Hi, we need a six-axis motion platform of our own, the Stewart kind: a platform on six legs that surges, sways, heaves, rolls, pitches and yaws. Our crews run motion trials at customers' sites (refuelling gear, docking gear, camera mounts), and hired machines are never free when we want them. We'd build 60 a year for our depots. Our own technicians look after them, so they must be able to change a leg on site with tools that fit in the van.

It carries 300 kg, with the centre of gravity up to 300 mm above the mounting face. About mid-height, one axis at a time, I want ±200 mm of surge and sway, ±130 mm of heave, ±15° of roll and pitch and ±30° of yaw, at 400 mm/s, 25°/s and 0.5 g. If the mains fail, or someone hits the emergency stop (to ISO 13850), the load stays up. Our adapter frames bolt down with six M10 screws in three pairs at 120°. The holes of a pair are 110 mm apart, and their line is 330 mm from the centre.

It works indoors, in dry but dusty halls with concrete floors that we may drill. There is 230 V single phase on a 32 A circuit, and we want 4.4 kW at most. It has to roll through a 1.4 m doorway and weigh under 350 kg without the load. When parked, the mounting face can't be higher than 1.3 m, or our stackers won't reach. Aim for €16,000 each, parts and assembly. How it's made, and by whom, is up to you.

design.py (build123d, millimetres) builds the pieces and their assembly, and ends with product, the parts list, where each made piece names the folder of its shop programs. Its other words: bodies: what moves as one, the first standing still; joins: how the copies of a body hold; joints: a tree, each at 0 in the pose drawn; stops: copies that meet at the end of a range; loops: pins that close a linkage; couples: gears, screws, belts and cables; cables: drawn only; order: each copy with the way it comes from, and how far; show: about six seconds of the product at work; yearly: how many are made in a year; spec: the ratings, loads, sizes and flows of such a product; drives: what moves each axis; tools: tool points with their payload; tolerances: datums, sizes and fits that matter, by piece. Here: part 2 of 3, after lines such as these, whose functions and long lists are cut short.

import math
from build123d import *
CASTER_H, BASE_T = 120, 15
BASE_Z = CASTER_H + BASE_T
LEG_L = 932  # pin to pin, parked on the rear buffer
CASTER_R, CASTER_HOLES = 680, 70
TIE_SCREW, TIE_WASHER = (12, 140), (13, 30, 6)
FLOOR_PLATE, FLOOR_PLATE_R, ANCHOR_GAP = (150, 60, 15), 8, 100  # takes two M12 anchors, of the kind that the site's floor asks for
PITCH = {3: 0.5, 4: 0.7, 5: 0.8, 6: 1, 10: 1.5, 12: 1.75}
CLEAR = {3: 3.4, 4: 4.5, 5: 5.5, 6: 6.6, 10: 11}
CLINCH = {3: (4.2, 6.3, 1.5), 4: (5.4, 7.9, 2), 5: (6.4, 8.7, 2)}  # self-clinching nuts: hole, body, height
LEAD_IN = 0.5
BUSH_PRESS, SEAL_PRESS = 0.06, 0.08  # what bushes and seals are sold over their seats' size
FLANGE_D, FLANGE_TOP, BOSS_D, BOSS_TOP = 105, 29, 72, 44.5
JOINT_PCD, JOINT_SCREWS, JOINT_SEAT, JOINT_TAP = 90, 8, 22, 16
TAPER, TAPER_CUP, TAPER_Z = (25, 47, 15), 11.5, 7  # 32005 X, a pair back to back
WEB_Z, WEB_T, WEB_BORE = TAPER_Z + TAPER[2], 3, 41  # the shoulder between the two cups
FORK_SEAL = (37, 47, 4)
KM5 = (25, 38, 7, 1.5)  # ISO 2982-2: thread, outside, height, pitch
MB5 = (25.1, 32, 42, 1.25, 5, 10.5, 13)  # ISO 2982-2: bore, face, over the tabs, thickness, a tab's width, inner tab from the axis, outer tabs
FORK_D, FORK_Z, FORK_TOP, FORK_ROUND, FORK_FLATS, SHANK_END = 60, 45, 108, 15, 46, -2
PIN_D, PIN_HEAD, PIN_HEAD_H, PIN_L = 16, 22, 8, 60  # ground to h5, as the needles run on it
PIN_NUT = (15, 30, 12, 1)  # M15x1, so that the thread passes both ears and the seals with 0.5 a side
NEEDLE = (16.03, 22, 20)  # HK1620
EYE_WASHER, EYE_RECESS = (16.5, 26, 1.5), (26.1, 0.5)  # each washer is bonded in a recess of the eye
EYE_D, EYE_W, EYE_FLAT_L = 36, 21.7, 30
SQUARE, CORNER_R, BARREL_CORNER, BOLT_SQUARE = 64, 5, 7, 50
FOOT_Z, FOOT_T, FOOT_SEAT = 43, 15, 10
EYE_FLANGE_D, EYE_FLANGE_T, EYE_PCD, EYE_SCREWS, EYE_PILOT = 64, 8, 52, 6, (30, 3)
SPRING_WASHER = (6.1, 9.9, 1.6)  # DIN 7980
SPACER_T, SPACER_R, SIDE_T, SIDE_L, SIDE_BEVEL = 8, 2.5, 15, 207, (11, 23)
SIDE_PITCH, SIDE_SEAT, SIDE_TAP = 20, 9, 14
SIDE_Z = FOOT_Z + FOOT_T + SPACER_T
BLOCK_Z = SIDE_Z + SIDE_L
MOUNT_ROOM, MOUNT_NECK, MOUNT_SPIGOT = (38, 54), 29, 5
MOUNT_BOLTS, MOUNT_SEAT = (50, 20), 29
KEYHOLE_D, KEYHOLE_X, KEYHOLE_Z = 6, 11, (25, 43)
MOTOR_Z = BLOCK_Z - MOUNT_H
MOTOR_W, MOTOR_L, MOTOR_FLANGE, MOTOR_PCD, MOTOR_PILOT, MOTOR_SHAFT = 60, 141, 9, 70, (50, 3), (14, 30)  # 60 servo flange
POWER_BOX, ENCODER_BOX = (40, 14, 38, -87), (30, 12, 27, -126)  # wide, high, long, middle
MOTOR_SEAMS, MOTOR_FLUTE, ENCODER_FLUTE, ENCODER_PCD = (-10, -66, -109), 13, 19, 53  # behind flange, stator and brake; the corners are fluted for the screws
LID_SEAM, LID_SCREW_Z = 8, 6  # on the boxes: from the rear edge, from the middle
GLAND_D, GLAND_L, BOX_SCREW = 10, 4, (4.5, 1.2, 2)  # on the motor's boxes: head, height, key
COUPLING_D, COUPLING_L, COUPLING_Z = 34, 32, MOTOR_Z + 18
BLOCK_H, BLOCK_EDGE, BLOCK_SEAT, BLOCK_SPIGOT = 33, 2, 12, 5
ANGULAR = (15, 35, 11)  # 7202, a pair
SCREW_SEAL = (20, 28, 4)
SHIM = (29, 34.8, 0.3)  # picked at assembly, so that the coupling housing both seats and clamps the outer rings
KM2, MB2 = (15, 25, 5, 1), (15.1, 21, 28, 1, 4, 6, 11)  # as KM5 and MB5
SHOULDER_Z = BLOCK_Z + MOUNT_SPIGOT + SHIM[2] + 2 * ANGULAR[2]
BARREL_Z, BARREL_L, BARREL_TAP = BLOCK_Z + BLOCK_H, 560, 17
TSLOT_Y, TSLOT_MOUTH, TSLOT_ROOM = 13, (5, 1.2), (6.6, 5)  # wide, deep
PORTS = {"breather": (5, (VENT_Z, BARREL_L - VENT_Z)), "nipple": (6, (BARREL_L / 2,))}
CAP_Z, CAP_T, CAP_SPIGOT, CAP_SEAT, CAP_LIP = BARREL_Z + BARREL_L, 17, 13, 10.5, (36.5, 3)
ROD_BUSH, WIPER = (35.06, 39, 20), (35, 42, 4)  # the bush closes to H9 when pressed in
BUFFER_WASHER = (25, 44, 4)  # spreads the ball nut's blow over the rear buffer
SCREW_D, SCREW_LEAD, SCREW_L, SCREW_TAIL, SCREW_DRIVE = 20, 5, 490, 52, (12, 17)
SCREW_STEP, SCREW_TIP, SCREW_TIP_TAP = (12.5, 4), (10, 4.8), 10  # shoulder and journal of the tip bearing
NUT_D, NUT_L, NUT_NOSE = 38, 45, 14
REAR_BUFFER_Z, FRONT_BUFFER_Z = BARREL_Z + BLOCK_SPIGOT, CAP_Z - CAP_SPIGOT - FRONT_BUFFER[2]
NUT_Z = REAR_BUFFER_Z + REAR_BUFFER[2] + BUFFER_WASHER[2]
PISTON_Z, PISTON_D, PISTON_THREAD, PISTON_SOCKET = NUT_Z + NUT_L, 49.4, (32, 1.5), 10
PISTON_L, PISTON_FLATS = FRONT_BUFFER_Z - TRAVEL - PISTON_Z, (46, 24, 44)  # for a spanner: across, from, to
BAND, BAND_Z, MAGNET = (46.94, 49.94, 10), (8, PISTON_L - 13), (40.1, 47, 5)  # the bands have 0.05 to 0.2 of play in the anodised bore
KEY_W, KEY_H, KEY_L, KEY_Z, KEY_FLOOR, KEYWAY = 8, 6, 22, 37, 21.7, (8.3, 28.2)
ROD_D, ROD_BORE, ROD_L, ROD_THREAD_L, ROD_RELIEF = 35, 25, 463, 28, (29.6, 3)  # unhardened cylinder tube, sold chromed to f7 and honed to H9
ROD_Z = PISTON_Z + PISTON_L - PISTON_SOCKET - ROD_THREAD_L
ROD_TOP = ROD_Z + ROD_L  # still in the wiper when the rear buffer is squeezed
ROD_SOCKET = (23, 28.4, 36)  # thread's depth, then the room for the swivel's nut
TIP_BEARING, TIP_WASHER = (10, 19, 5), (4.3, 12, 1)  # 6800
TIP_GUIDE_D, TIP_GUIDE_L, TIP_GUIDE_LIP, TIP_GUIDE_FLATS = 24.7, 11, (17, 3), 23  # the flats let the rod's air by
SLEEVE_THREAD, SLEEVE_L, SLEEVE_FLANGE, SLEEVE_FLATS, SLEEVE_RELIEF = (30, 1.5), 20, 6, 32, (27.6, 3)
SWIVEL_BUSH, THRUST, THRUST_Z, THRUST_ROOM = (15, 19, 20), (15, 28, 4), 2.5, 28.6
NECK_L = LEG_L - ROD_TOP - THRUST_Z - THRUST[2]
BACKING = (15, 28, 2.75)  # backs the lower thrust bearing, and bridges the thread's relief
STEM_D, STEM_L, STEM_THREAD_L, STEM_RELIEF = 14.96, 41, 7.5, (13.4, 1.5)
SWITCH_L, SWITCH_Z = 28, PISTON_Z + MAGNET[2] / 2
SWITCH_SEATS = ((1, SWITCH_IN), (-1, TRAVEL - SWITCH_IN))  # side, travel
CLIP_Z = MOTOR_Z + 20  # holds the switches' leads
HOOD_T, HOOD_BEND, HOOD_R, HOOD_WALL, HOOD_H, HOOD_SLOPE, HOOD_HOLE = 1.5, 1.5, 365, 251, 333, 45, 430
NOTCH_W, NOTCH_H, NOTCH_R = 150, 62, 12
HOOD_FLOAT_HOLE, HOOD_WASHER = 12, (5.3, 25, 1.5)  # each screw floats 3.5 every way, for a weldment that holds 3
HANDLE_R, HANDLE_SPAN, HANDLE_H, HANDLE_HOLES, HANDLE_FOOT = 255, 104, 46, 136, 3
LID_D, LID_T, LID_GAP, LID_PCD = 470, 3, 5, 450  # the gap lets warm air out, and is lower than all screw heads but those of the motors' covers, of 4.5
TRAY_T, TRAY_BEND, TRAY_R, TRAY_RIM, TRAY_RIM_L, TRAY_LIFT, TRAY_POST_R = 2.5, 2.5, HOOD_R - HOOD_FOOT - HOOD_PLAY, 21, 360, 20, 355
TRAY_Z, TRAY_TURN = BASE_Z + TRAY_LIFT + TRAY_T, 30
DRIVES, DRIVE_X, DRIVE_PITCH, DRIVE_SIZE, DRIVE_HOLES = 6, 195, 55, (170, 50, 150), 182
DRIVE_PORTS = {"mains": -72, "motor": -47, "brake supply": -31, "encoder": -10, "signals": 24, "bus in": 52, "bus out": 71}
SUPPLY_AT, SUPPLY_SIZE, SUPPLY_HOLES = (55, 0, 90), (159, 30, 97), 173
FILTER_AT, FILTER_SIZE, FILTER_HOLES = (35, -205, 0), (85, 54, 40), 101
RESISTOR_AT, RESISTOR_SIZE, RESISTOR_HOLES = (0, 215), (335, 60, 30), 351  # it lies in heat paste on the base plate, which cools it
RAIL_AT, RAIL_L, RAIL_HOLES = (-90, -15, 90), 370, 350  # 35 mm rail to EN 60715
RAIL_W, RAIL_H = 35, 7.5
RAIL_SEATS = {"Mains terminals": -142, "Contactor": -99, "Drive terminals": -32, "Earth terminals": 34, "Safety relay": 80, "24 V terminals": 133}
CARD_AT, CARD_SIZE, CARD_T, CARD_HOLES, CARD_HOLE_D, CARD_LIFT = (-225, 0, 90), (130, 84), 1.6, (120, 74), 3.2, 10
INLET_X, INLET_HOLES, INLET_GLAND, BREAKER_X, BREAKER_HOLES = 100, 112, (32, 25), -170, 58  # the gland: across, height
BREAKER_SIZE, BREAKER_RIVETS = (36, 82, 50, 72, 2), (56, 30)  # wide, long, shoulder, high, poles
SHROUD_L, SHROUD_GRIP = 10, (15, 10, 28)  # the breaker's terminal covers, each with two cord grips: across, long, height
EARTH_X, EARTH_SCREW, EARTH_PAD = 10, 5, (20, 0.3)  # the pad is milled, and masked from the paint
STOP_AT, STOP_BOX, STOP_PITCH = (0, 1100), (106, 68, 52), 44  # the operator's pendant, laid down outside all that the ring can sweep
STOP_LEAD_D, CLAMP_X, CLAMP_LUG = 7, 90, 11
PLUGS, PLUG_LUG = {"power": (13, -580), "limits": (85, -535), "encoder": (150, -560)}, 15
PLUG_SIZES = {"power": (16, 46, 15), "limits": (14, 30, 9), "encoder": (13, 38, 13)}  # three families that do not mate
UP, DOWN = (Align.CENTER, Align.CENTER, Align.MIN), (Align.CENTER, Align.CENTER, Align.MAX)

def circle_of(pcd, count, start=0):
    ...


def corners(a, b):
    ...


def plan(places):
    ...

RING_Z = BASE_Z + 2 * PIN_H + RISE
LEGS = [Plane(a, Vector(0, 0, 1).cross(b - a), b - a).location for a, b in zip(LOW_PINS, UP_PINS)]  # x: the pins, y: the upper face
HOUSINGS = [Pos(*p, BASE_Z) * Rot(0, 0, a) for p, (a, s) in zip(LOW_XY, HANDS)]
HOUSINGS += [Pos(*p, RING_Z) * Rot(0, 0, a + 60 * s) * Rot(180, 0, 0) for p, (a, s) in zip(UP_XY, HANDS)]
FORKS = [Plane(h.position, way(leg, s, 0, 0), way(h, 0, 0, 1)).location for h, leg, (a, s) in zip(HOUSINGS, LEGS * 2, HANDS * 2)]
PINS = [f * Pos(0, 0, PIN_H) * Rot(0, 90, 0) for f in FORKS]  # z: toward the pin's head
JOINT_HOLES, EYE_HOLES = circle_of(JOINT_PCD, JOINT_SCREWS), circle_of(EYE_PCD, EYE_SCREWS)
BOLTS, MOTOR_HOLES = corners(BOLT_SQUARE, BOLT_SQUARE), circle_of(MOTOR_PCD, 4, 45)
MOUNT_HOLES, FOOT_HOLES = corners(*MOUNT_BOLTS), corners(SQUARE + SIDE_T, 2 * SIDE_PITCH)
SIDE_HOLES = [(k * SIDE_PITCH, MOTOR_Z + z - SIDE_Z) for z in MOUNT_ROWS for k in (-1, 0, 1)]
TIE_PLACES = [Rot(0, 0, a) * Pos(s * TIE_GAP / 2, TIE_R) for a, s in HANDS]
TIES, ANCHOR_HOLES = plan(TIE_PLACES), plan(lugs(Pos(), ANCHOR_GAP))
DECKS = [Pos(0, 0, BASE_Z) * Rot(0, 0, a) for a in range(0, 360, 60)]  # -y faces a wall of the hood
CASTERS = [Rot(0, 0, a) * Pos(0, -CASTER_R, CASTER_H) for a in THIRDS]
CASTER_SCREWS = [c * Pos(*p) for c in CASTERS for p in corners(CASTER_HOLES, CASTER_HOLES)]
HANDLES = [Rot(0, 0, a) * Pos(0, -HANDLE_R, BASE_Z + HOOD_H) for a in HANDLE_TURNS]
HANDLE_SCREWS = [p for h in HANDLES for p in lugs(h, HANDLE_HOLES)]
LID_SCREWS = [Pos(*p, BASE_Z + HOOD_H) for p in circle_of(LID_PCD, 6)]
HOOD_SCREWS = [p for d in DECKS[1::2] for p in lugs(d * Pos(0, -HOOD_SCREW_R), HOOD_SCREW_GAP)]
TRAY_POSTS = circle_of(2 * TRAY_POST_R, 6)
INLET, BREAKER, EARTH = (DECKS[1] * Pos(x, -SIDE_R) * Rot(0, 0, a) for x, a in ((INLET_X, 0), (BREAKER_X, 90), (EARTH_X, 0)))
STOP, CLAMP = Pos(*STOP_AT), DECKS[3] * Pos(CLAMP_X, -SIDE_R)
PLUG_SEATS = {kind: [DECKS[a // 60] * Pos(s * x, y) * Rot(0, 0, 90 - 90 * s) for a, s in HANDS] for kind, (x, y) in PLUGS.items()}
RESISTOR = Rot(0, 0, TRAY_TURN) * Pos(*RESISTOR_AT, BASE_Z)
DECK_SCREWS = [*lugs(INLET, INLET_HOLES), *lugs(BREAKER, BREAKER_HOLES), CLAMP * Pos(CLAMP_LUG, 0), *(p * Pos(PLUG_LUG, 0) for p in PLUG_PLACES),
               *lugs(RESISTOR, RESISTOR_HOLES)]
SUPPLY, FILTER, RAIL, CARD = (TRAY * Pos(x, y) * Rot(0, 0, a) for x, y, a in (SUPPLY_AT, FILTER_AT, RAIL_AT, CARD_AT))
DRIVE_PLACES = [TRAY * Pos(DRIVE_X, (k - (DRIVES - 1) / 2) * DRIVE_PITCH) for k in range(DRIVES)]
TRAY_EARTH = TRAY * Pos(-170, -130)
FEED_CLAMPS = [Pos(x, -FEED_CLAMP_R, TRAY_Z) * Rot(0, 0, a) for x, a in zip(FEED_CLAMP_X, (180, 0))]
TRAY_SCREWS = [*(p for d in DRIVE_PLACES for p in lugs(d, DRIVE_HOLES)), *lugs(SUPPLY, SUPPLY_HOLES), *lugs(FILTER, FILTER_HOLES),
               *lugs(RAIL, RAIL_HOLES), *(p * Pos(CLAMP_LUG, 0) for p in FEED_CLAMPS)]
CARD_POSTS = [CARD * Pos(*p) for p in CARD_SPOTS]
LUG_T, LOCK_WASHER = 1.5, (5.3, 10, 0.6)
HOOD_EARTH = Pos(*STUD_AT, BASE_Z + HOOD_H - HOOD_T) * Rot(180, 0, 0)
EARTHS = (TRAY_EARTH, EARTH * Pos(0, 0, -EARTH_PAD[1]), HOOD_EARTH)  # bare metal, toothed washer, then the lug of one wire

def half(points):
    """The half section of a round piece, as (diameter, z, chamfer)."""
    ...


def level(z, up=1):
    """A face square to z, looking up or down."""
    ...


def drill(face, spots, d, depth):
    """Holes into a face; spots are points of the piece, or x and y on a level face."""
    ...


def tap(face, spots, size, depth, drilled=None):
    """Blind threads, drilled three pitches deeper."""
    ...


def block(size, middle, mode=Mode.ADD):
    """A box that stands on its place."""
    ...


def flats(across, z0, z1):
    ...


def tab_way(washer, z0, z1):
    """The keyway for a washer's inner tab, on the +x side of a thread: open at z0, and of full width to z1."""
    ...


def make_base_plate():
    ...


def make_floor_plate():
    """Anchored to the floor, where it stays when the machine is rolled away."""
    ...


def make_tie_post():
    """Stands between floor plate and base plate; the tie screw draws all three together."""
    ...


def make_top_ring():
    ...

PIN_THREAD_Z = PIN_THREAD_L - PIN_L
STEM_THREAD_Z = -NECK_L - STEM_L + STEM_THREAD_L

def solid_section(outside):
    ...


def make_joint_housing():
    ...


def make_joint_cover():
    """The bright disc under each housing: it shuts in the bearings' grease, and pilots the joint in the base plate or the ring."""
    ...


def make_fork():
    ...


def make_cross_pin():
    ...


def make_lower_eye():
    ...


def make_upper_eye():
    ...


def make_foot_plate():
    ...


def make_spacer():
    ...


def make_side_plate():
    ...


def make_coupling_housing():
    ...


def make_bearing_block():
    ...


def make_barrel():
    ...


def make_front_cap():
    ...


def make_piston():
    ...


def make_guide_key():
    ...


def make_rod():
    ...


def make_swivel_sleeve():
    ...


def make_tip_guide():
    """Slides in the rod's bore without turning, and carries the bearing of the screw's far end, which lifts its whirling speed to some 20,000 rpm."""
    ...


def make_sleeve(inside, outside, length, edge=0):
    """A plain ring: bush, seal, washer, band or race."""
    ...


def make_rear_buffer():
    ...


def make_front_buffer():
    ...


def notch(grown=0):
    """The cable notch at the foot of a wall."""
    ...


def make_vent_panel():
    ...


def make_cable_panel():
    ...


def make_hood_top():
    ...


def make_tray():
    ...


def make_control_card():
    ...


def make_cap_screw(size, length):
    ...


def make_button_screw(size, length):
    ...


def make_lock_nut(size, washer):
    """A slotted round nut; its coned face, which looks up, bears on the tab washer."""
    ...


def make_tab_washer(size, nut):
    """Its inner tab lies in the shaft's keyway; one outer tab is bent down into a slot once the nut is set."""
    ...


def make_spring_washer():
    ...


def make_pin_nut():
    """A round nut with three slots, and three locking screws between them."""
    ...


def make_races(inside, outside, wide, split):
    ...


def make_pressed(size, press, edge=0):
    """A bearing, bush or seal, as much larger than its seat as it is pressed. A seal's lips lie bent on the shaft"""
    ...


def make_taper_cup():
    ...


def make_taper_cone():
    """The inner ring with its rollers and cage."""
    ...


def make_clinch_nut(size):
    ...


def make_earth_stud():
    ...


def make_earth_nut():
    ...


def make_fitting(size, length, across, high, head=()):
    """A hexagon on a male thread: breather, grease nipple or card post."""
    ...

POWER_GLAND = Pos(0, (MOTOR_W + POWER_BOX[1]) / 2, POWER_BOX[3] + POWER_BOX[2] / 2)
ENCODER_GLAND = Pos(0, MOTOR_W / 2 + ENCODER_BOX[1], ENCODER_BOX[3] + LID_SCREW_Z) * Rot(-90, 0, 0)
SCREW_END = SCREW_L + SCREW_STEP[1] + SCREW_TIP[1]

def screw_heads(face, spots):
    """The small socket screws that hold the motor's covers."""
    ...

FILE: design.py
def make_servo_motor():
    with BuildPart() as motor:
        Box(MOTOR_W, MOTOR_W, MOTOR_L, align=DOWN)
        chamfer(motor.edges().filter_by(Axis.Z), 2)
        with Locations((0, 0, -MOTOR_FLANGE)), GridLocations(MOTOR_W, MOTOR_W, 2, 2):
            Cylinder(MOTOR_FLUTE, MOTOR_L, align=DOWN, mode=Mode.SUBTRACT)
        with Locations((0, 0, MOTOR_SEAMS[2] - 2)), GridLocations(MOTOR_W, MOTOR_W, 2, 2):
            Cylinder(ENCODER_FLUTE, MOTOR_L, align=DOWN, mode=Mode.SUBTRACT)
        screw_heads(level(MOTOR_SEAMS[2] - 2, -1), circle_of(ENCODER_PCD, 4, 45))
        for z in MOTOR_SEAMS:
            with BuildSketch(Plane.XY.offset(z)):
                Rectangle(MOTOR_W + 2, MOTOR_W + 2)
                Rectangle(MOTOR_W - 1.2, MOTOR_W - 1.2, mode=Mode.SUBTRACT)
            extrude(amount=-1, mode=Mode.SUBTRACT)
        for wide, high, long, z in (POWER_BOX, ENCODER_BOX):
            with BuildSketch(Plane.ZX.offset(MOTOR_W / 2)):
                with Locations((z, 0)):
                    RectangleRounded(long, wide, 3)
            extrude(amount=high, taper=6)
            screw_heads(Plane.ZX.offset(MOTOR_W / 2 + high), [(z + LID_SCREW_Z, s * (wide / 2 - 5)) for s in (-1, 1)])
        wide, high, long, z = POWER_BOX
        block((wide, 1.2, 0.6), (0, MOTOR_W / 2 + high, z - long / 2 + LID_SEAM), Mode.SUBTRACT)
        with Locations(POWER_GLAND, ENCODER_GLAND):
            Cylinder(GLAND_D / 2, 2 * GLAND_L)
        Cylinder(MOTOR_PILOT[0] / 2 - 0.01, MOTOR_PILOT[1], align=UP)
        drill(level(0), MOTOR_HOLES, CLEAR[5], MOTOR_FLANGE)
        drill(level(MOTOR_PILOT[1]), [(0, 0)], MOTOR_SHAFT[0] + 0.1, 64)
    return motor.part


def make_motor_shaft():
    with BuildPart() as shaft:
        revolve(half(solid_section([(MOTOR_SHAFT[0], -60), (*MOTOR_SHAFT, 0.5)])), Axis.Z)
    return shaft.part


def make_coupling():
    with BuildPart() as coupling:
        hub, top = 14, COUPLING_L
        revolve(half([(MOTOR_SHAFT[0], 0), (COUPLING_D, 0, 0.5), (COUPLING_D, hub), (COUPLING_D - 4, hub), (COUPLING_D - 4, top - hub), (COUPLING_D, top - hub),
                      (COUPLING_D, top, 0.5), (SCREW_DRIVE[0], top), (SCREW_DRIVE[0], top - hub), (MOTOR_SHAFT[0], top - hub)]), Axis.Z)
        for z in (0, top - hub):
            block((COUPLING_D / 2, 1, hub), (COUPLING_D / 4, 0, z), Mode.SUBTRACT)  # clamping slits
        drill(Plane.ZX, [(KEYHOLE_X, COUPLING_D / 2, MOTOR_Z + z - COUPLING_Z) for z in KEYHOLE_Z], KEYHOLE_D, 10)
    return coupling.part


def make_ball_screw():
    with BuildPart() as screw:
        drive, step = SCREW_DRIVE[1] - SCREW_TAIL, SCREW_L + SCREW_STEP[1]
        revolve(half(solid_section([(SCREW_DRIVE[0], -SCREW_TAIL, 0.5), (SCREW_DRIVE[0], drive), (ANGULAR[0], drive, 0.8), (ANGULAR[0], 0), (SCREW_D, 0, 0.3),
                                    (SCREW_D, SCREW_L), (SCREW_STEP[0], SCREW_L), (SCREW_STEP[0], step), (SCREW_TIP[0], step), (SCREW_TIP[0], SCREW_END, 0.5)])), Axis.Z)
        tap(level(SCREW_END), [(0, 0)], 4, SCREW_TIP_TAP)
        extrude(**tab_way(MB2, drive, 1 - 2 * ANGULAR[2]))
    return screw.part


def make_ball_nut():
    with BuildPart() as nut:
        nose = NUT_L + NUT_NOSE
        revolve(half([(SCREW_D + 0.1, 0), (NUT_D, 0, 0.8), (NUT_D, NUT_L), (PISTON_THREAD[0], NUT_L), (PISTON_THREAD[0], nose, 1), (SCREW_D + 0.1, nose)]), Axis.Z)
        flats(NUT_D - 2, 0, 12)
    return nut.part


def make_limit_switch():
    with BuildPart() as switch:
        with Locations((-TSLOT_MOUTH[1], 0, 0)):
            Box(TSLOT_ROOM[1] - TSLOT_MOUTH[1], TSLOT_ROOM[0] - 0.2, SWITCH_L, align=(Align.MAX, Align.CENTER, Align.CENTER))
        Box(2, TSLOT_MOUTH[0] - 0.2, SWITCH_L, align=(Align.MAX, Align.CENTER, Align.CENTER))
    return switch.part


def make_lead_clip():
    with BuildPart() as clip:
        Box(22, 16, 0.8, align=UP)
        Box(22, 6, 5.5, align=UP)
        block((19, 6, 3.6), (0, 0, 0.8), Mode.SUBTRACT)
    return clip.part


# ---------------------------------------------------------------- bought: casters, handles and lid
CASTER_PLATE_T, WHEEL_D, WHEEL_W, WHEEL_Y, PAD_Y = 6, 75, 30, -52, 13
WHEEL_Z = WHEEL_D / 2 - CASTER_H + 0.5  # the wheels are just lifted by the feet


def make_caster_plate():
    with BuildPart() as plate:
        with BuildSketch():
            RectangleRounded(95, 95, 8)
        extrude(amount=-CASTER_PLATE_T)
        Cylinder(36, 16, align=DOWN)
        drill(level(0), corners(CASTER_HOLES, CASTER_HOLES), CLEAR[10], CASTER_PLATE_T)
    return plate.part


def make_caster_body():
    with BuildPart() as body:
        revolve(half(solid_section([(82, -92, 6), (82, -16, 5)])), Axis.Z)
        with BuildSketch(Plane.YZ) as cheek:
            Polygon((0, -20), (-48, -20), (WHEEL_Y - 20, -52), (WHEEL_Y - 20, WHEEL_Z - 16), (WHEEL_Y + 20, WHEEL_Z - 16), (0, -88), align=None)
            fillet(cheek.vertices().sort_by(Axis.X)[:3], 14)
        extrude(amount=26, both=True)
        with Locations((0, WHEEL_Y, WHEEL_Z)):
            Cylinder(WHEEL_D / 2 + 3, WHEEL_W + 2, rotation=(0, 90, 0), mode=Mode.SUBTRACT)
            Cylinder(6, 56, rotation=(0, 90, 0))  # axle
        block((100, 46, 20), (0, PAD_Y, -62), Mode.SUBTRACT)  # window of the thumb wheel
        drill(level(-92, -1), [(0, PAD_Y)], 16, 66)
    return body.part


def make_caster_foot():
    with BuildPart() as foot:
        revolve(half(solid_section([(46, 0, 1), (46, 14, 3), (16, 14), (16, 90)])), Axis.Z)
    return foot.part


def make_caster_adjuster():
    with BuildPart() as wheel:
        Cylinder(22, 20, align=UP)
        with PolarLocations(23, 10):
            Cylinder(4, 20, align=UP, mode=Mode.SUBTRACT)
        drill(level(20), [(0, 0)], 16, 20)
    return wheel.part


def make_handle():
    with BuildPart() as handle:
        with BuildLine(Plane.XZ) as bow:
            FilletPolyline((-HANDLE_SPAN / 2, 1), (-HANDLE_SPAN / 2, HANDLE_H - 5), (HANDLE_SPAN / 2, HANDLE_H - 5), (HANDLE_SPAN / 2, 1), radius=12)
        with BuildSketch(Plane((-HANDLE_SPAN / 2, 0, 1))):
            Circle(5)
        sweep(path=bow.line)
        with BuildSketch():
            with GridLocations((HANDLE_SPAN + HANDLE_HOLES) / 2, 0, 2, 1):
                SlotCenterToCenter((HANDLE_HOLES - HANDLE_SPAN) / 2, 18)
        extrude(amount=HANDLE_FOOT)
        drill(level(HANDLE_FOOT), [(-HANDLE_HOLES / 2, 0), (HANDLE_HOLES / 2, 0)], CLEAR[5], HANDLE_FOOT)
    return handle.part


def make_hood_lid():
    """Stands on sleeves over the hole in the hood's top."""
    with BuildPart() as lid:
        Cylinder(LID_D / 2, LID_T, align=UP)
        drill(level(LID_T), plan(LID_SCREWS), CLEAR[5], LID_T)
    return lid.part


def make_edge_trim():
    with BuildPart() as trim:
        extrude(notch(5), HOOD_T / 2 + 1.5, both=True)
        extrude(notch(-2), 5, both=True, mode=Mode.SUBTRACT)
        block((2 * NOTCH_W, 10, 2), (0, 0, 0), Mode.SUBTRACT)
        extrude(notch(6) - notch(), HOOD_T / 2, both=True, mode=Mode.SUBTRACT)
    return trim.part


# ---------------------------------------------------------------- bought: electrics
def case(size, holes):
    Box(*size, align=UP)
    Box(holes + 12, min(size[1], 40), LUG_T, align=UP)
    drill(level(LUG_T), [(-holes / 2, 0), (holes / 2, 0)], CLEAR[4], LUG_T)


def make_servo_drive():
    long, wide, high = DRIVE_SIZE
    with BuildPart() as drive:
        case(DRIVE_SIZE, DRIVE_HOLES)
        with Locations((0, wide / 2, 50)):
            for z in range(-36, 37, 12):
                block((long, 20, 7), (0, 0, z), Mode.SUBTRACT)  # fins
        for port in ("mains", "motor"):
            block((22, 26, 16), (DRIVE_PORTS[port], 0, high))
        block((8, 24, 12), (DRIVE_PORTS["brake supply"], 0, high))
        for port in ("encoder", "signals"):
            block((24, 10, 8), (DRIVE_PORTS[port], 0, high - 8), Mode.SUBTRACT)
        for port in ("bus in", "bus out"):
            block((14, 16, 12), (DRIVE_PORTS[port], 0, high))
    return drive.part


def make_drive_plug():
    with BuildPart() as plug:
        Box(24, 10.04, 8, align=DOWN)
        with BuildSketch(Plane.XZ):
            Polygon((-15, 0), (15, 0), (15, 18), (6, 32), (-6, 32), (-15, 18), align=None)
        extrude(amount=7, both=True)
    return plug.part


def make_power_supply():
    long, wide, high = SUPPLY_SIZE
    with BuildPart() as supply:
        case(SUPPLY_SIZE, SUPPLY_HOLES)
        with BuildSketch(Plane.ZX.offset(wide / 2)):
            with Locations((high / 2, 0)), GridLocations(13, 13, 6, 11):
                Circle(3.5)
        extrude(amount=-2, mode=Mode.SUBTRACT)  # perforated cover
        block((66, 14, 10), (-40, 0, high))
    return supply.part


def make_mains_filter():
    with BuildPart() as box:
        case(FILTER_SIZE, FILTER_HOLES)
        for s in (-1, 1):
            block((12, 36, 10), (s * 32, 0, FILTER_SIZE[2]))
    return box.part


def make_braking_resistor():
    long, wide, high = RESISTOR_SIZE
    with BuildPart() as resistor:
        case(RESISTOR_SIZE, RESISTOR_HOLES)
        for y in range(-24, 25, 8):
            block((long, 3, 3), (0, y, high - 3), Mode.SUBTRACT)
    return resistor.part


def make_rail(length, holes):
    with BuildPart() as rail:
        with BuildSketch(Plane.YZ):
            web, lip, t = 13.5, RAIL_W / 2, LUG_T
            Polygon((-web, 0), (web, 0), (web, RAIL_H - 1), (lip, RAIL_H - 1), (lip, RAIL_H), (web - 1, RAIL_H), (web - 1, t),
                    (1 - web, t), (1 - web, RAIL_H), (-lip, RAIL_H), (-lip, RAIL_H - 1), (-web, RAIL_H - 1), align=None)
        extrude(amount=length / 2, both=True)
        drill(level(LUG_T), [(-holes / 2, 0), (holes / 2, 0)], CLEAR[4], LUG_T)
    return rail.part


def make_rail_unit(wide, long, shoulder, high, poles):
    """Switchgear that clips on the rail, with a terminal for each pole on both shoulders."""
    with BuildPart() as unit:
        block((wide, long, shoulder - 4), (0, 0, 4))
        block((wide, long * 0.55, high - shoulder), (0, 0, shoulder))
        block((wide, RAIL_W, 1), (0, 0, RAIL_H - 1), Mode.SUBTRACT)
        block((wide, RAIL_W - 4, RAIL_H), (0, 0, 0), Mode.SUBTRACT)
        drill(level(shoulder), [((k + 0.5) * wide / poles - wide / 2, s * long * 0.39) for k in range(poles) for s in (-1, 1)], 4.5, 4)
    return unit.part


def make_main_switch():
    """The breaker with its own terminal covers, whose cord grips hold the cables by their sheaths."""
    (wide, long, shoulder, high, poles), (grip, grip_l, grip_z) = BREAKER_SIZE, SHROUD_GRIP
    breaker, end = make_rail_unit(*BREAKER_SIZE), long / 2 + SHROUD_L
    with BuildPart() as switch:
        add(breaker)
        block((0.6, long, 1), (0, 0, high - 1), Mode.SUBTRACT)  # the seam between the poles
        block((wide - 6, 8, 10), (0, 6, high - 1))  # lever
        for s in (-1, 1):
            drill(Plane((0, 0, 0), z_dir=(s, 0, 0)), [(s * wide / 2, y, grip_z + z) for y, z in corners(*BREAKER_RIVETS)], 4, 1)
        with BuildSketch(Plane.YZ):
            Polygon((long / 2, 4), (end, 4), (end, shoulder - 6), (long / 2, shoulder + 2), (long / 4, shoulder + 2), (long / 4, shoulder), (long / 2, shoulder), align=None)
            mirror(about=Plane.YZ)
        extrude(amount=wide / 2, both=True)
        with Locations((0, 0, shoulder)), GridLocations(wide / poles, long * 0.78, poles, 2):
            Cylinder(3, 5, align=DOWN)  # the covers' pegs shut the screws' holes
        with Locations((0, 0, grip_z)), GridLocations(wide / poles, 2 * end + grip_l, poles, 2):
            Cylinder(grip / 2, grip_l, rotation=(90, 0, 0))
    return switch.part


def make_mains_inlet():
    """Heavy-duty connector, size 10 B: housing, latch and hood."""
    with BuildPart() as inlet:
        case((94, 52, 50), INLET_HOLES)
        with BuildSketch(Plane.XY.offset(50)):
            RectangleRounded(76, 46, 6)
        extrude(amount=34, taper=5)
        for s in (-1, 1):
            block((10, 60, 26), (s * 30, 0, 36))
        with Locations((-47, 0, INLET_GLAND[1])):
            Cylinder(INLET_GLAND[0] / 2, 8, rotation=(0, 90, 0))
    return inlet.part


def make_stop_box():
    long, wide, high = STOP_BOX
    with BuildPart() as box:
        with BuildSketch():
            RectangleRounded(long, wide, 8)
        extrude(amount=high)
        fillet(box.edges().group_by(Axis.Z)[-1], 3)
        with Locations((-long / 2, 0, high / 2)):
            Cylinder(9, 30, rotation=(0, 90, 0))  # cable gland
        drill(level(high), [(-STOP_PITCH / 2, 0), (STOP_PITCH / 2, 0)], 22, 20)
    return box.part


def make_stop_button():
    with BuildPart() as button:
        revolve(half(solid_section([(22, -20), (22, 0), (30, 0), (30, 12), (40, 14), (40, 26, 5)])), Axis.Z)
    return button.part


def make_reset_button():
    with BuildPart() as button:
        revolve(half(solid_section([(22, -20), (22, 0), (29, 0), (29, 11, 1), (23, 11), (23, 10)])), Axis.Z)
    return button.part


def make_lead_clamp():
    with BuildPart() as clamp:
        block((STOP_LEAD_D + 4, 12, STOP_LEAD_D + 3.5), (0, 0, 0))
        block((CLAMP_LUG + 6, 12, LUG_T), ((CLAMP_LUG + 6) / 2, 0, 0))
        drill(Plane.ZX, [(0, 6, LUG_T + STOP_LEAD_D / 2)], STOP_LEAD_D, 12)
        drill(level(LUG_T), [(CLAMP_LUG, 0)], CLEAR[4], LUG_T)
    return clamp.part


def make_inline_plug(wide, long, high):
    """A mated pair of keyed plugs in a screw-down holder."""
    with BuildPart() as plug:
        Box(wide, long, high, align=UP)
        block((wide + 3, 8, high + 3), (0, 0, 0))
        block((6, long / 2, 3), (0, 0, high))
        block((PLUG_LUG + 6, 12, LUG_T), ((PLUG_LUG + 6) / 2, 0, 0))
        drill(level(LUG_T), [(PLUG_LUG, 0)], CLEAR[4], LUG_T)
    return plug.part


def make_earth_lug():
    with BuildPart() as lug:
        Cylinder(5, LUG_T, align=UP)
        block((14, 5, LUG_T), (9, 0, 0))
        block((8, 5, 5), (14, 0, 0))
        drill(level(LUG_T), [(0, 0)], CLEAR[EARTH_SCREW], LUG_T)
    return lug.part


RAIL_UNITS = {"Mains terminals": (36, 58, 42, 48, 6), "Contactor": (45, 80, 58, 84, 4), "Drive terminals": (84, 58, 42, 48, 2 * DRIVES),
              "Earth terminals": (42, 58, 42, 48, 7), "Safety relay": (45, 99, 80, 112, 8), "24 V terminals": (54, 58, 42, 48, 9)}
FLIP = Rot(180, 0, 0)


def on_legs(z, spots=((0, 0),), turn=Rot()):
    """Places on each of the six cylinders, at a height from the lower pin."""
    return [leg * Pos(*p, z) * turn for leg in LEGS for p in spots]


def on_joints(frames, *heights):
    return [frame * Pos(0, 0, z) for frame in frames for z in heights]


SIDES = [leg * Rot(0, 0, a) for leg in LEGS for a in (0, 180)]
PORT_PLACES = {kind: [leg * Pos(0, SQUARE / 2, BARREL_Z + z) * Rot(-90, 0, 0) for leg in LEGS for z in heights] for kind, (size, heights) in PORTS.items()}
SWITCHES = [leg * Pos(s * SQUARE / 2, -TSLOT_Y, SWITCH_Z + z) * Rot(0, 0, 90 - 90 * s) for leg in LEGS for s, z in SWITCH_SEATS]
TAPER_SEATS = (Pos(0, 0, WEB_Z) * FLIP, Pos(0, 0, WEB_Z + WEB_T))
LOWER_THRUST_Z = ROD_TOP - SLEEVE_L - THRUST[2]
FORK_TAB_Z, JOURNAL_TAB_Z, STEM_TAB_Z = TAPER_Z - MB5[3], SHOULDER_Z - 2 * ANGULAR[2] - MB2[3], LOWER_THRUST_Z - BACKING[2] - MB2[3]
TIP_Z = SHOULDER_Z + SCREW_L + SCREW_STEP[1]
STOP_TOP = STOP * Pos(0, 0, STOP_BOX[2])

if __name__ == "__main__":
    housing, cover, fork, pin = make_joint_housing(), make_joint_cover(), make_fork(), make_cross_pin()
    taper_cone, taper_cup = make_taper_cone(), make_taper_cup()
    angular_inner, angular_outer = make_races(*ANGULAR, 25.5)
    tip_inner, tip_outer = make_races(*TIP_BEARING, 13)
    floor_plate, tie_post, tie_screw, tie_washer = make_floor_plate(), make_tie_post(), make_cap_screw(*TIE_SCREW), make_sleeve(*TIE_WASHER)
    fork_seal, needle, eye_washer = make_pressed(FORK_SEAL, SEAL_PRESS), make_sleeve(*NEEDLE, 0.3), make_sleeve(*EYE_WASHER, 0.3)
    km5, km2, pin_nut = make_lock_nut(KM5, MB5), make_lock_nut(KM2, MB2), make_pin_nut()
    mb5, mb2, spring_washer = make_tab_washer(MB5, KM5), make_tab_washer(MB2, KM2), make_spring_washer()
    m6x35, m6x25, m6x20, m10x20 = make_cap_screw(6, 35), make_cap_screw(6, 25), make_cap_screw(6, 20), make_cap_screw(10, 20)
    m5x45, m5x20, m5x8 = make_cap_screw(5, 45), make_cap_screw(5, 20), make_button_screw(5, 8)
    m5x10, m4x8, m3x6, m6x35_button = make_button_screw(5, 10), make_button_screw(4, 8), make_button_screw(3, 6), make_button_screw(6, 35)
    lower_eye, upper_eye, foot, spacer, side = make_lower_eye(), make_upper_eye(), make_foot_plate(), make_spacer(), make_side_plate()
    mount, rear, barrel, cap = make_coupling_housing(), make_bearing_block(), make_barrel(), make_front_cap()
    piston, key, rod, sleeve, tip_guide = make_piston(), make_guide_key(), make_rod(), make_swivel_sleeve(), make_tip_guide()
    motor, shaft, coupling, ball_screw, ball_nut = make_servo_motor(), make_motor_shaft(), make_coupling(), make_ball_screw(), make_ball_nut()
    screw_seal, wiper = make_pressed(SCREW_SEAL, SEAL_PRESS), make_pressed(WIPER, SEAL_PRESS)
    rod_bush, swivel_bush = make_pressed(ROD_BUSH, BUSH_PRESS, 0.3), make_pressed(SWIVEL_BUSH, BUSH_PRESS, 0.3)
    band, magnet, tip_washer, shim = make_sleeve(*BAND), make_sleeve(*MAGNET), make_sleeve(*TIP_WASHER), make_sleeve(*SHIM)
    backing, buffer_washer = make_sleeve(*BACKING, 0.2), make_sleeve(*BUFFER_WASHER)
    thrust_cage, thrust_race = make_sleeve(THRUST[0], THRUST[1], THRUST[2] - 1, 0.3), make_sleeve(THRUST[0] + 0.4, THRUST[1], 1, 0.2)
    rear_buffer, front_buffer, switch, clip = make_rear_buffer(), make_front_buffer(), make_limit_switch(), make_lead_clip()
    breather = make_fitting(5, 5, 8, 1.5, ((7, 0), (6, 0.8)))
    nipple = make_fitting(6, 5, 8, 3, ((4.5, 0), (4.5, 2), (6.5, 3.5), (6.5, 4.5), (3, 6.5)))
    caster_plate, caster_body, caster_foot, adjuster = make_caster_plate(), make_caster_body(), make_caster_foot(), make_caster_adjuster()
    wheel = make_sleeve(12, WHEEL_D, WHEEL_W, 3)
    vent_panel, cable_panel, trim, handle = make_vent_panel(), make_cable_panel(), make_edge_trim(), make_handle()
    clinch, hood_washer, m5x25 = {size: make_clinch_nut(size) for size in CLINCH}, make_sleeve(*HOOD_WASHER), make_cap_screw(5, 25)
    lid_sleeve, m5x12 = make_sleeve(5.3, 10, LID_GAP), make_button_screw(5, 12)
    drive, drive_plug, lug, lead_clamp = make_servo_drive(), make_drive_plug(), make_earth_lug(), make_lead_clamp()
    plugs = {kind: make_inline_plug(*size) for kind, size in PLUG_SIZES.items()}
    tray_post, card_post, toothed_washer = make_sleeve(6.4, 14, TRAY_LIFT), make_fitting(3, 6, 5.5, CARD_LIFT), make_sleeve(*LOCK_WASHER)
    units = {name: RAIL * Pos(RAIL_SEATS[name], 0) * make_rail_unit(*size) for name, size in RAIL_UNITS.items()}
    assembly = Compound(children=[
        Pos(0, 0, BASE_Z) * make_base_plate(),  # Base plate-1
        Pos(0, 0, RING_Z) * make_top_ring(),  # Top ring-1
        *[p * caster_plate for p in CASTERS],  # Caster plate
        *[p * caster_body for p in CASTERS],  # Caster body
        *[p * Pos(-WHEEL_W / 2, WHEEL_Y, WHEEL_Z) * Rot(0, 90, 0) * wheel for p in CASTERS],  # Caster wheel
        *[p * Pos(0, PAD_Y, -CASTER_H) * caster_foot for p in CASTERS],  # Caster foot
        *[p * Pos(0, PAD_Y, -62) * adjuster for p in CASTERS],  # Caster adjuster
        *[p * Pos(0, 0, -CASTER_PLATE_T) * FLIP * m10x20 for p in CASTER_SCREWS],  # Caster screw
        *[p * floor_plate for p in TIE_PLACES],  # Floor plate
        *[Pos(*p, FLOOR_PLATE[2]) * tie_post for p in TIES],  # Tie post
        *[Pos(*p, BASE_Z) * tie_washer for p in TIES],  # Tie washer
        *[Pos(*p, BASE_Z + TIE_WASHER[2]) * tie_screw for p in TIES],  # Tie screw
        *[p * cover for p in HOUSINGS],  # Joint cover
        *[p * housing for p in HOUSINGS],  # Joint housing
        *[h * Pos(*p, JOINT_SEAT) * m6x35 for h in HOUSINGS for p in JOINT_HOLES],  # Joint screw
        *[h * p * taper_cup for h in HOUSINGS for p in TAPER_SEATS],  # Swivel bearing cup
        *[f * p * taper_cone for f in FORKS for p in TAPER_SEATS],  # Swivel bearing cone
        *[p * fork_seal for p in on_joints(HOUSINGS, BOSS_TOP - FORK_SEAL[2])],  # Fork seal
        *[p * fork for p in FORKS],  # Fork
        *[p * mb5 for p in on_joints(FORKS, FORK_TAB_Z)],  # Fork tab washer
        *[p * km5 for p in on_joints(FORKS, FORK_TAB_Z - KM5[2])],  # Fork nut
        *[p * pin for p in on_joints(PINS, FORK_FLATS / 2)],  # Cross pin
        *[p * pin_nut for p in on_joints(PINS, -FORK_FLATS / 2 - PIN_NUT[2])],  # Pin nut

        *[p * eye_washer for p in on_joints(PINS, EYE_RECESS[1] - EYE_W / 2 - EYE_WASHER[2], EYE_W / 2 - EYE_RECESS[1])],  # Eye washer
        *[p * needle for p in on_joints(PINS, -NEEDLE[2] / 2)],  # Needle bearing
        *[p * lower_eye for p in LEGS],  # Lower eye
        *[p * spring_washer for p in on_legs(FOOT_Z - EYE_FLANGE_T, EYE_HOLES, FLIP)],  # Spring washer
        *[p * m6x20 for p in on_legs(FOOT_Z - EYE_FLANGE_T - SPRING_WASHER[2], EYE_HOLES, FLIP)],  # Eye screw
        *[p * foot for p in on_legs(FOOT_Z)],  # Foot plate
        *[p * m6x25 for p in on_legs(FOOT_Z + FOOT_SEAT, FOOT_HOLES, FLIP)],  # Foot screw
        *[p * Pos((SQUARE + SIDE_T) / 2, 0, FOOT_Z + FOOT_T) * spacer for p in SIDES],  # Spacer
        *[p * Pos(SQUARE / 2, 0, SIDE_Z) * side for p in SIDES],  # Side plate
        *[p * Pos(SQUARE / 2 + SIDE_SEAT, y, SIDE_Z + z) * Rot(0, 90, 0) * m5x20 for p in SIDES for y, z in SIDE_HOLES],  # Side screw
        *[p * motor for p in on_legs(MOTOR_Z)],  # Servo motor
        *[p * shaft for p in on_legs(MOTOR_Z)],  # Motor shaft
        *[p * m5x20 for p in on_legs(MOTOR_Z - MOTOR_FLANGE, MOTOR_HOLES, FLIP)],  # Motor screw
        *[p * coupling for p in on_legs(COUPLING_Z)],  # Coupling
        *[p * mount for p in on_legs(MOTOR_Z)],  # Coupling housing
        *[p * m5x45 for p in on_legs(MOTOR_Z + MOUNT_SEAT, MOUNT_HOLES, FLIP)],  # Housing screw
        *[p * rear for p in on_legs(BLOCK_Z)],  # Bearing block
        *[p * m6x35 for p in on_legs(BLOCK_Z + BLOCK_SEAT, BOLTS, FLIP)],  # Block screw
        *[p * angular_outer for p in on_joints(LEGS, SHOULDER_Z - 2 * ANGULAR[2], SHOULDER_Z - ANGULAR[2])],  # Screw bearing outer
        *[p * angular_inner for p in on_joints(LEGS, SHOULDER_Z - 2 * ANGULAR[2], SHOULDER_Z - ANGULAR[2])],  # Screw bearing inner
        *[p * shim for p in on_legs(BLOCK_Z + MOUNT_SPIGOT)],  # Bearing shim
        *[p * mb2 for p in on_legs(JOURNAL_TAB_Z)],  # Journal tab washer
        *[p * km2 for p in on_legs(JOURNAL_TAB_Z - KM2[2])],  # Journal nut
        *[p * screw_seal for p in on_legs(BARREL_Z + BLOCK_SPIGOT - LEAD_IN - SCREW_SEAL[2])],  # Journal seal
        *[p * rear_buffer for p in on_legs(REAR_BUFFER_Z)],  # Rear buffer
        *[p * buffer_washer for p in on_legs(NUT_Z - BUFFER_WASHER[2])],  # Buffer washer
        *[p * ball_screw for p in on_legs(SHOULDER_Z)],  # Ball screw
        *[p * ball_nut for p in on_legs(NUT_Z)],  # Ball nut
        *[p * tip_guide for p in on_legs(TIP_Z - TIP_GUIDE_LIP[1])],  # Tip guide
        *[p * tip_outer for p in on_legs(TIP_Z)],  # Tip bearing outer
        *[p * tip_inner for p in on_legs(TIP_Z)],  # Tip bearing inner
        *[p * tip_washer for p in on_legs(TIP_Z + TIP_BEARING[2])],  # Tip washer
        *[p * m4x8 for p in on_legs(TIP_Z + TIP_BEARING[2] + TIP_WASHER[2])],  # Tip screw
        *[p * piston for p in on_legs(PISTON_Z)],  # Piston
        *[p * magnet for p in on_legs(PISTON_Z)],  # Ring magnet
        *[p * band for p in on_joints(LEGS, *(PISTON_Z + z for z in BAND_Z))],  # Guide band
        *[p * key for p in on_legs(PISTON_Z + KEY_Z, [(0, -KEY_FLOOR)], Rot(90, 0, 90))],  # Guide key
        *[p * rod for p in on_legs(ROD_Z)],  # Rod
        *[p * barrel for p in on_legs(BARREL_Z)],  # Barrel
        *[p * breather for p in PORT_PLACES["breather"]],  # Breather
        *[p * nipple for p in PORT_PLACES["nipple"]],  # Grease nipple
        *[p * switch for p in SWITCHES],  # Limit switch
        *[p * clip for p in on_legs(CLIP_Z, [(0, -SQUARE / 2)], Rot(90, 0, 0))],  # Lead clip
        *[p * cap for p in on_legs(CAP_Z)],  # Front cap
        *[p * m6x25 for p in on_legs(CAP_Z + CAP_SEAT, BOLTS)],  # Cap screw
        *[p * front_buffer for p in on_legs(FRONT_BUFFER_Z)],  # Front buffer
        *[p * rod_bush for p in on_legs(CAP_Z - CAP_SPIGOT + CAP_LIP[1])],  # Rod bush
        *[p * wiper for p in on_legs(CAP_Z + CAP_T - WIPER[2])],  # Rod wiper
        *[p * sleeve for p in on_legs(ROD_TOP)],  # Swivel sleeve
        *[p * swivel_bush for p in on_legs(ROD_TOP - SLEEVE_L + 1)],  # Swivel bush
        *[p * thrust_race for p in on_joints(LEGS, ROD_TOP - SLEEVE_L - 1, ROD_TOP + THRUST_Z)],  # Thrust bearing race
        *[p * thrust_cage for p in on_joints(LEGS, LOWER_THRUST_Z, ROD_TOP + THRUST_Z + 1)],  # Thrust bearing cage
        *[p * backing for p in on_legs(LOWER_THRUST_Z - BACKING[2])],  # Backing washer
        *[p * mb2 for p in on_legs(STEM_TAB_Z)],  # Stem tab washer
        *[p * km2 for p in on_legs(STEM_TAB_Z - KM2[2])],  # Stem nut
        *[p * upper_eye for p in on_legs(LEG_L)],  # Upper eye
        Pos(0, 0, BASE_Z + HOOD_H) * make_hood_top(),  # Hood top-1
        *[p * cable_panel for p in DECKS[0::2]],  # Cable panel
        *[p * vent_panel for p in DECKS[1::2]],  # Vent panel
        *[p * Pos(0, HOOD_T / 2 - HOOD_R) * trim for p in DECKS[0::2]],  # Edge trim
        *[p * Pos(0, 0, HOOD_T) * clinch[5] for p in HOOD_SCREWS],  # Hood nut
        *[p * Pos(0, 0, -BASE_T) * FLIP * hood_washer for p in HOOD_SCREWS],  # Hood washer
        *[p * Pos(0, 0, -BASE_T - HOOD_WASHER[2]) * FLIP * m5x25 for p in HOOD_SCREWS],  # Hood screw
        *[p * handle for p in HANDLES],  # Handle
        *[p * Pos(0, 0, -HOOD_T) * FLIP * clinch[5] for p in HANDLE_SCREWS],  # Handle nut
        *[p * Pos(0, 0, HANDLE_FOOT) * m5x8 for p in HANDLE_SCREWS],  # Handle screw
        *[p * Pos(0, 0, -HOOD_T) * FLIP * clinch[5] for p in LID_SCREWS],  # Lid nut
        *[p * lid_sleeve for p in LID_SCREWS],  # Lid sleeve
        Pos(0, 0, BASE_Z + HOOD_H + LID_GAP) * make_hood_lid(),  # Hood lid-1
        *[p * Pos(0, 0, LID_GAP + LID_T) * m5x12 for p in LID_SCREWS],  # Lid screw
        HOOD_EARTH * Pos(0, 0, -HOOD_T) * make_earth_stud(),  # Earth stud-1
        HOOD_EARTH * Pos(0, 0, LUG_T + LOCK_WASHER[2]) * make_earth_nut(),  # Earth nut-1
        Pos(0, 0, TRAY_Z) * make_tray(),  # Tray-1
        *[p * Pos(0, 0, -TRAY_T) * FLIP * clinch[4] for p in TRAY_SCREWS],  # Gear nut
        *[p * Pos(0, 0, -TRAY_T) * FLIP * clinch[3] for p in CARD_POSTS],  # Card nut
        TRAY_EARTH * Pos(0, 0, -TRAY_T) * FLIP * clinch[EARTH_SCREW],  # Tray earth nut-1
        *[Pos(*p, BASE_Z) * tray_post for p in TRAY_POSTS],  # Tray post
        *[Pos(*p, TRAY_Z) * m6x35_button for p in TRAY_POSTS],  # Tray screw
        *[p * drive for p in DRIVE_PLACES],  # Servo drive
        *[p * Pos(DRIVE_PORTS[port], 0, DRIVE_SIZE[2]) * drive_plug for p in DRIVE_PLACES for port in ("encoder", "signals")],  # Drive plug
        SUPPLY * make_power_supply(),  # Power supply-1
        FILTER * make_mains_filter(),  # Mains filter-1
        RESISTOR * make_braking_resistor(),  # Braking resistor-1
        RAIL * make_rail(RAIL_L, RAIL_HOLES),  # Rail-1
        units["Contactor"],  # Contactor-1
        units["Safety relay"],  # Safety relay-1
        units["Mains terminals"],  # Mains terminals-1
        units["Drive terminals"],  # Drive terminals-1
        units["Earth terminals"],  # Earth terminals-1
        units["24 V terminals"],  # 24 V terminals-1
        *[p * Pos(0, 0, LUG_T) * m4x8 for p in TRAY_SCREWS + DECK_SCREWS],  # Gear screw with nylon patch
        *[p * toothed_washer for p in EARTHS],  # Toothed washer
        *[p * Pos(0, 0, LOCK_WASHER[2]) * lug for p in EARTHS],  # Earth lug
        *[p * Pos(0, 0, LOCK_WASHER[2] + LUG_T) * m5x10 for p in EARTHS[:2]],  # Earth screw
        *[p * card_post for p in CARD_POSTS],  # Card post
        CARD * Pos(0, 0, CARD_LIFT) * make_control_card(),  # Control card-1
        *[p * Pos(0, 0, CARD_LIFT + CARD_T) * m3x6 for p in CARD_POSTS],  # Card screw
        INLET * make_mains_inlet(),  # Mains inlet-1
        BREAKER * make_rail(BREAKER_HOLES + 14, BREAKER_HOLES),  # Breaker rail-1
        BREAKER * make_main_switch(),  # Main switch-1
        STOP * make_stop_box(),  # Stop box-1
        STOP_TOP * Pos(STOP_PITCH / 2, 0) * make_stop_button(),  # Stop button-1
        STOP_TOP * Pos(-STOP_PITCH / 2, 0) * make_reset_button(),  # Reset button-1
        *[p * lead_clamp for p in (CLAMP, *FEED_CLAMPS)],  # Lead clamp
        *[p * plugs["power"] for p in PLUG_SEATS["power"]],  # Inline plug
        *[p * plugs["limits"] for p in PLUG_SEATS["limits"]],  # Switch plug
        *[p * plugs["encoder"] for p in PLUG_SEATS["encoder"]],  # Encoder plug
    ])


# ---------------------------------------------------------------- the product
def of(name, unit, each=1):
    """The copies of a piece in one leg or joint, counted from 0."""
    return [f"{name}-{unit * each + k + 1}" for k in range(each)]


def one(name, unit):
    return of(name, unit)[0]


def every(name, count):
    return of(name, 0, count)


def thread(male, d, pitch, z0, z1):
    return {"male": male, "d": d, "pitch": pitch, "from": [0, 0, z0], "to": [0, 0, z1]}


def made(name, material, finish, **more):
    return name, {"folder": name.lower().replace(" ", "_"), "material": material, "finish": finish, **more}


def bought(name, what, finish=None, material=None, grams=None, **more):
    given = {"finish": finish, "material": material, "grams": grams}
    return name, {"bought": what, **{k: v for k, v in given.items() if v}, **more}


def lock_nut(name, what, size, grams):
    return bought(name, what, "blackened steel", "steel", grams, threads=[thread(False, size[0], size[3], 0, size[2])])


ALUMINIUM, BLACK, BLACKENED, BRIGHT = "aluminium 6061-T6", "black anodised", "blackened steel", "steel"
SERVO = "AC servo motor 600 W, 60 flange, 1.91 N m, 5.7 N m peak, 3000 rpm, 6000 rpm max, with 24 V brake 2 N m and multi-turn absolute encoder"
BALL_SCREW = "ball screw 20 x 5, ground, preloaded high-speed nut (d x n 150,000) with M32x1.5 nose, ends machined"
CASTER = "levelling caster GD-100F, 750 kg"
STOP_UNIT = "hand pendant 24 V on 5 m of lead, with a hanging magnet: emergency stop button with two contacts, and lit reset button"
PIECES = dict([
    made("Base plate", "mild steel S235", "#161618 paint"),
    made("Floor plate", "mild steel S235", "#161618 paint"),
    made("Tie post", "mild steel S235", "#161618 paint"),
    made("Top ring", ALUMINIUM, "#3c3d41 anodised"),
    made("Joint cover", ALUMINIUM, "aluminium"),
    made("Joint housing", "steel C45", BLACKENED),
    made("Fork", "alloy steel 42CrMo4", BLACKENED, threads=[thread(True, KM5[0], KM5[3], SHANK_END, TAPER_Z)]),
    made("Cross pin", "case-hardening steel 16MnCr5", BRIGHT, threads=[thread(True, PIN_NUT[0], PIN_NUT[3], -PIN_L, PIN_THREAD_Z)]),
    made("Lower eye", "steel C45", BLACKENED),
    made("Upper eye", "alloy steel 42CrMo4", BLACKENED, threads=[thread(True, KM2[0], KM2[3], -NECK_L - STEM_L, STEM_THREAD_Z)]),
    made("Foot plate", ALUMINIUM, BLACK),
    made("Spacer", ALUMINIUM, "aluminium"),
    made("Side plate", ALUMINIUM, BLACK),
    made("Coupling housing", ALUMINIUM, BLACK),
    made("Bearing block", ALUMINIUM, BLACK),
    made("Barrel", "aluminium 6063-T6", "aluminium"),
    made("Front cap", ALUMINIUM, BLACK),
    made("Piston", ALUMINIUM, "aluminium", threads=[thread(False, *PISTON_THREAD, 0, PISTON_L - PISTON_SOCKET)]),
    made("Guide key", "acetal (POM)", "white plastic"),
    made("Tip guide", "acetal (POM)", "white plastic"),
    made("Rod", "steel C45", "chrome", threads=[thread(True, *PISTON_THREAD, 0, ROD_THREAD_L - ROD_RELIEF[1]), thread(False, *SLEEVE_THREAD, ROD_L, ROD_L - ROD_SOCKET[0])]),
    made("Swivel sleeve", "steel C45", BLACKENED, threads=[thread(True, *SLEEVE_THREAD, -SLEEVE_L, -SLEEVE_RELIEF[1])]),
    made("Rear buffer", "TPU", "black rubber"),
    made("Front buffer", "TPU", "black rubber"),
    made("Hood top", "steel DC01", "#1c1c1e paint"),
    made("Vent panel", "steel DC01", "#1c1c1e paint"),
    made("Cable panel", "steel DC01", "#1c1c1e paint"),
    made("Tray", "galvanised steel DX51D", "zinc steel"),
    made("Control card", "FR4", "green plastic"),
    *(bought(name, f"ISO4762 {size}", BLACKENED) for name, size in (
        ("Caster screw", "M10x20"), ("Joint screw", "M6x35"), ("Block screw", "M6x35"), ("Foot screw", "M6x25"), ("Cap screw", "M6x25"),
        ("Side screw", "M5x20"), ("Motor screw", "M5x20"), ("Housing screw", "M5x45"), ("Hood screw", "M5x25"), ("Tie screw", "M12x140"))),
    bought("Eye screw", "ISO4762 M6x20", BRIGHT), bought("Spring washer", "spring lock washer DIN 7980 M6, captive on its screw", BRIGHT, "steel", 0.6),
    bought("Hood washer", "body washer 5.3x25x1.5", "zinc steel", "steel", 5.5),
    bought("Tip screw", "ISO7380 M4x8", BLACKENED), bought("Handle screw", "ISO7380 M5x8", BLACKENED), bought("Lid screw", "ISO7380 M5x12", BLACKENED),
    bought("Tray screw", "ISO7380 M6x35"), bought("Gear screw with nylon patch", "ISO7380 M4x8"), bought("Card screw", "ISO7380 M3x6"),
    bought("Handle nut", "CLINCH M5"), bought("Lid nut", "CLINCH M5"), bought("Hood nut", "CLINCH M5"), bought("Gear nut", "CLINCH M4"), bought("Card nut", "CLINCH M3"),
    bought("Earth stud", "STUD M5x10"), bought("Earth nut", "ISO4032 M5", "zinc steel"), bought("Earth screw", "ISO7380 M5x10", "zinc steel"), bought("Tray earth nut", "CLINCH M5"),
    bought("Tie washer", "heavy washer DIN 7349 13x30x6", BLACKENED, "steel", 27), bought("Buffer washer", "ISO7089 M24", BRIGHT),
    bought("Bearing shim", "shim ring 29x34.8x0.3, from a set of 0.1 to 0.6", BRIGHT, "steel", 0.7),
    bought("Tip washer", "large washer ISO 7093 M4", BRIGHT, "steel", 0.8),
    bought("Tip bearing outer", "BEARING 6800"), bought("Tip bearing inner", "BEARING 6800"),
    bought("Backing washer", "hardened bearing washer LS1528, 15x28x2.75", BRIGHT, "steel", 9),
    bought("Swivel bearing cup", "taper roller bearing 32005 X, 25x47x15", BRIGHT, "steel", 45),
    bought("Swivel bearing cone", "taper roller bearing 32005 X, 25x47x15", BRIGHT, "steel", 70),
    bought("Screw bearing outer", "angular contact ball bearing 7202 B, 15x35x11", BRIGHT, "steel", 27),
    bought("Screw bearing inner", "angular contact ball bearing 7202 B, 15x35x11", BRIGHT, "steel", 18),
    bought("Thrust bearing race", "needle thrust bearing AXK1528 with AS washers, 15x28x4", BRIGHT, "steel", 3),
    bought("Thrust bearing cage", "needle thrust bearing AXK1528 with AS washers, 15x28x4", BRIGHT, "steel", 7),
    bought("Needle bearing", "drawn cup needle bearing HK1620-2RS, 16x22x20", BRIGHT, "steel", 18),
    bought("Eye washer", "bronze thrust washer 16x26x1.5", "bronze", "bronze", 4),
    bought("Rod bush", "wrapped bronze bush 35x39x20", "bronze", "bronze", 40),
    bought("Swivel bush", "sintered bronze bush 15x19x20", "bronze", "bronze", 15),
    bought("Fork seal", "shaft seal G 37x47x4, NBR", "black rubber", "rubber NBR", 4),
    bought("Journal seal", "shaft seal G 20x28x4, NBR", "black rubber", "rubber NBR", 2),
    bought("Rod wiper", "press-in wiper seal SD 35x42x4, two PU lips in a polyamide ring", "#23264a plastic", "TPU", 2),
    bought("Guide band", "PTFE guide tape 10 x 1.5, cut to length", "brown plastic", "PTFE", 5, flexible=True),
    bought("Ring magnet", "bonded ring magnet 47x40x5", "dark grey plastic", "ferrite", 9),
    lock_nut("Fork nut", "lock nut KM5, M25x1.5, with thread lock", KM5, 30),
    lock_nut("Pin nut", "precision lock nut M15x1 with three locking screws", PIN_NUT, 45),
    lock_nut("Journal nut", "lock nut KM2, M15x1, with thread lock", KM2, 10),
    lock_nut("Stem nut", "lock nut KM2, M15x1, with thread lock", KM2, 10),
    bought("Fork tab washer", "tab washer MB5, 25x42x1.25", BRIGHT, "steel", 6),
    bought("Journal tab washer", "tab washer MB2, 15x28x1", BRIGHT, "steel", 2.5), bought("Stem tab washer", "tab washer MB2, 15x28x1", BRIGHT, "steel", 2.5),
    bought("Servo motor", SERVO, "#202022 paint", "aluminium", 1890),
    bought("Motor shaft", SERVO, BRIGHT, "steel", 110),
    bought("Coupling", "clamp disc coupling 34 x 32, bores 14 and 12, 6 N m", "aluminium", "aluminium", 65),
    bought("Ball screw", BALL_SCREW, BRIGHT, "steel", 1180, threads=[thread(True, KM2[0], KM2[3], SCREW_DRIVE[1] - SCREW_TAIL, 2 - 2 * ANGULAR[2]),
                                                                    thread(False, 4, PITCH[4], SCREW_END, SCREW_END - SCREW_TIP_TAP)]),
    bought("Ball nut", BALL_SCREW, BRIGHT, "steel", 300, threads=[thread(True, *PISTON_THREAD, NUT_L + NUT_NOSE, NUT_L)]),
    bought("Breather", "sintered brass breather M5", "brass", "brass", 2, threads=[thread(True, 5, PITCH[5], 0, -5)]),
    bought("Grease nipple", "grease nipple DIN 71412 A M6", BRIGHT, "steel", 3, threads=[thread(True, 6, PITCH[6], 0, -5)]),
    bought("Limit switch", "magnetic cylinder switch 24 V, two-wire, wide range of 32 mm, T-slot clip with clamping screw", "black plastic", "PA6", 6),
    bought("Lead clip", "self-adhesive cable clip 22 x 16", "black plastic", "PA6", 0.6),
    bought("Caster plate", CASTER, "zinc steel", "steel", 600), bought("Caster body", CASTER, "#ddd6c2 paint", "aluminium", 620),
    bought("Caster wheel", CASTER, "#303032 plastic", "PA6", 140), bought("Caster foot", CASTER, "black rubber", "steel", 200),
    bought("Caster adjuster", CASTER, "#c0281e plastic", "PA6", 30),
    bought("Handle", "bow handle with feet, holes 136", "#161618 paint", "aluminium", 50),
    bought("Hood lid", "polycarbonate disc 470 x 3, V0, cut and drilled with six holes of 5.5 on 450", "black plastic", "PC V0", 625),
    bought("Lid sleeve", "spacer sleeve 5.3x10x5", "aluminium", "aluminium", 0.8),
    bought("Edge trim", "edge grommet strip, clip-on, for 1.5 sheet", "black rubber", "rubber EPDM", 8),
    bought("Tray post", "spacer sleeve 6.4x14x20", "aluminium", "aluminium", 7),
    bought("Card post", "hexagon spacer M3x10, male and female", "brass", "brass", 2, threads=[thread(True, 3, PITCH[3], 0, -6), thread(False, 3, PITCH[3], CARD_LIFT, 3)]),
    bought("Servo drive", "EtherCAT servo drive 230 V 750 W, 5.5 A, 17 A peak, with safe torque off, and a brake output fed by its own 24 V input", "#2b2d31 plastic", "PC-ABS V0", 1000),
    bought("Drive plug", "keyed signal plug with hood", "#85878a plastic", "PC-ABS V0", 20),
    bought("Power supply", "enclosed power supply 230 V to 24 V 6.5 A, 150 W, fused", "aluminium", "aluminium", 480),
    bought("Mains filter", "mains filter 250 V 36 A", "zinc steel", "steel", 290),
    bought("Braking resistor", "braking resistor 50 ohm 500 W with thermal switch 150 C", "aluminium", "aluminium", 1050),
    bought("Rail", "DIN rail 35 x 7.5, 370 long", "zinc steel", "steel", 125), bought("Breaker rail", "DIN rail 35 x 7.5, 72 long", "zinc steel", "steel", 25),
    bought("Contactor", "contactor 230 V 40 A, coil 24 V, with mirror contact, rail clip", "#c9c9c4 plastic", "PA6 V0", 370),
    bought("Safety relay", "two-channel safety relay 24 V with monitored manual reset, two instant and three 0.2 s delayed contacts of 6 A, rail clip", "#e3c21b plastic", "PA6 V0", 350),
    bought("Mains terminals", "terminal blocks 230 V 41 A, L and N, rail clip", "#8d9094 plastic", "PA6 V0", 60),
    bought("Drive terminals", "bridged terminal blocks 230 V 41 A, six ways of L fused 10 A and six of N, rail clip", "#8d9094 plastic", "PA6 V0", 170),
    bought("Earth terminals", "earth terminal blocks 6 mm2, 14 points, rail clip", "#8fae2a plastic", "PA6 V0", 100),
    bought("24 V terminals", "fused terminal blocks 24 V 10 A, rail clip", "#8d9094 plastic", "PA6 V0", 90),
    bought("Main switch", "two-pole circuit breaker and main switch 230 V C32, with sealable terminal covers IP40 and cable glands, rail clip", "#ecebe6 plastic", "PA6 V0", 220),
    bought("Mains inlet", "heavy-duty connector 10 B with cable glands and modules: 230 V 40 A, Ethernet and stop loop", "#8f9496 paint", "aluminium", 380),
    bought("Stop box", STOP_UNIT, "#e3c21b plastic", "PC V0", 190), bought("Stop button", STOP_UNIT, "#c0281e plastic", "PC V0", 30),
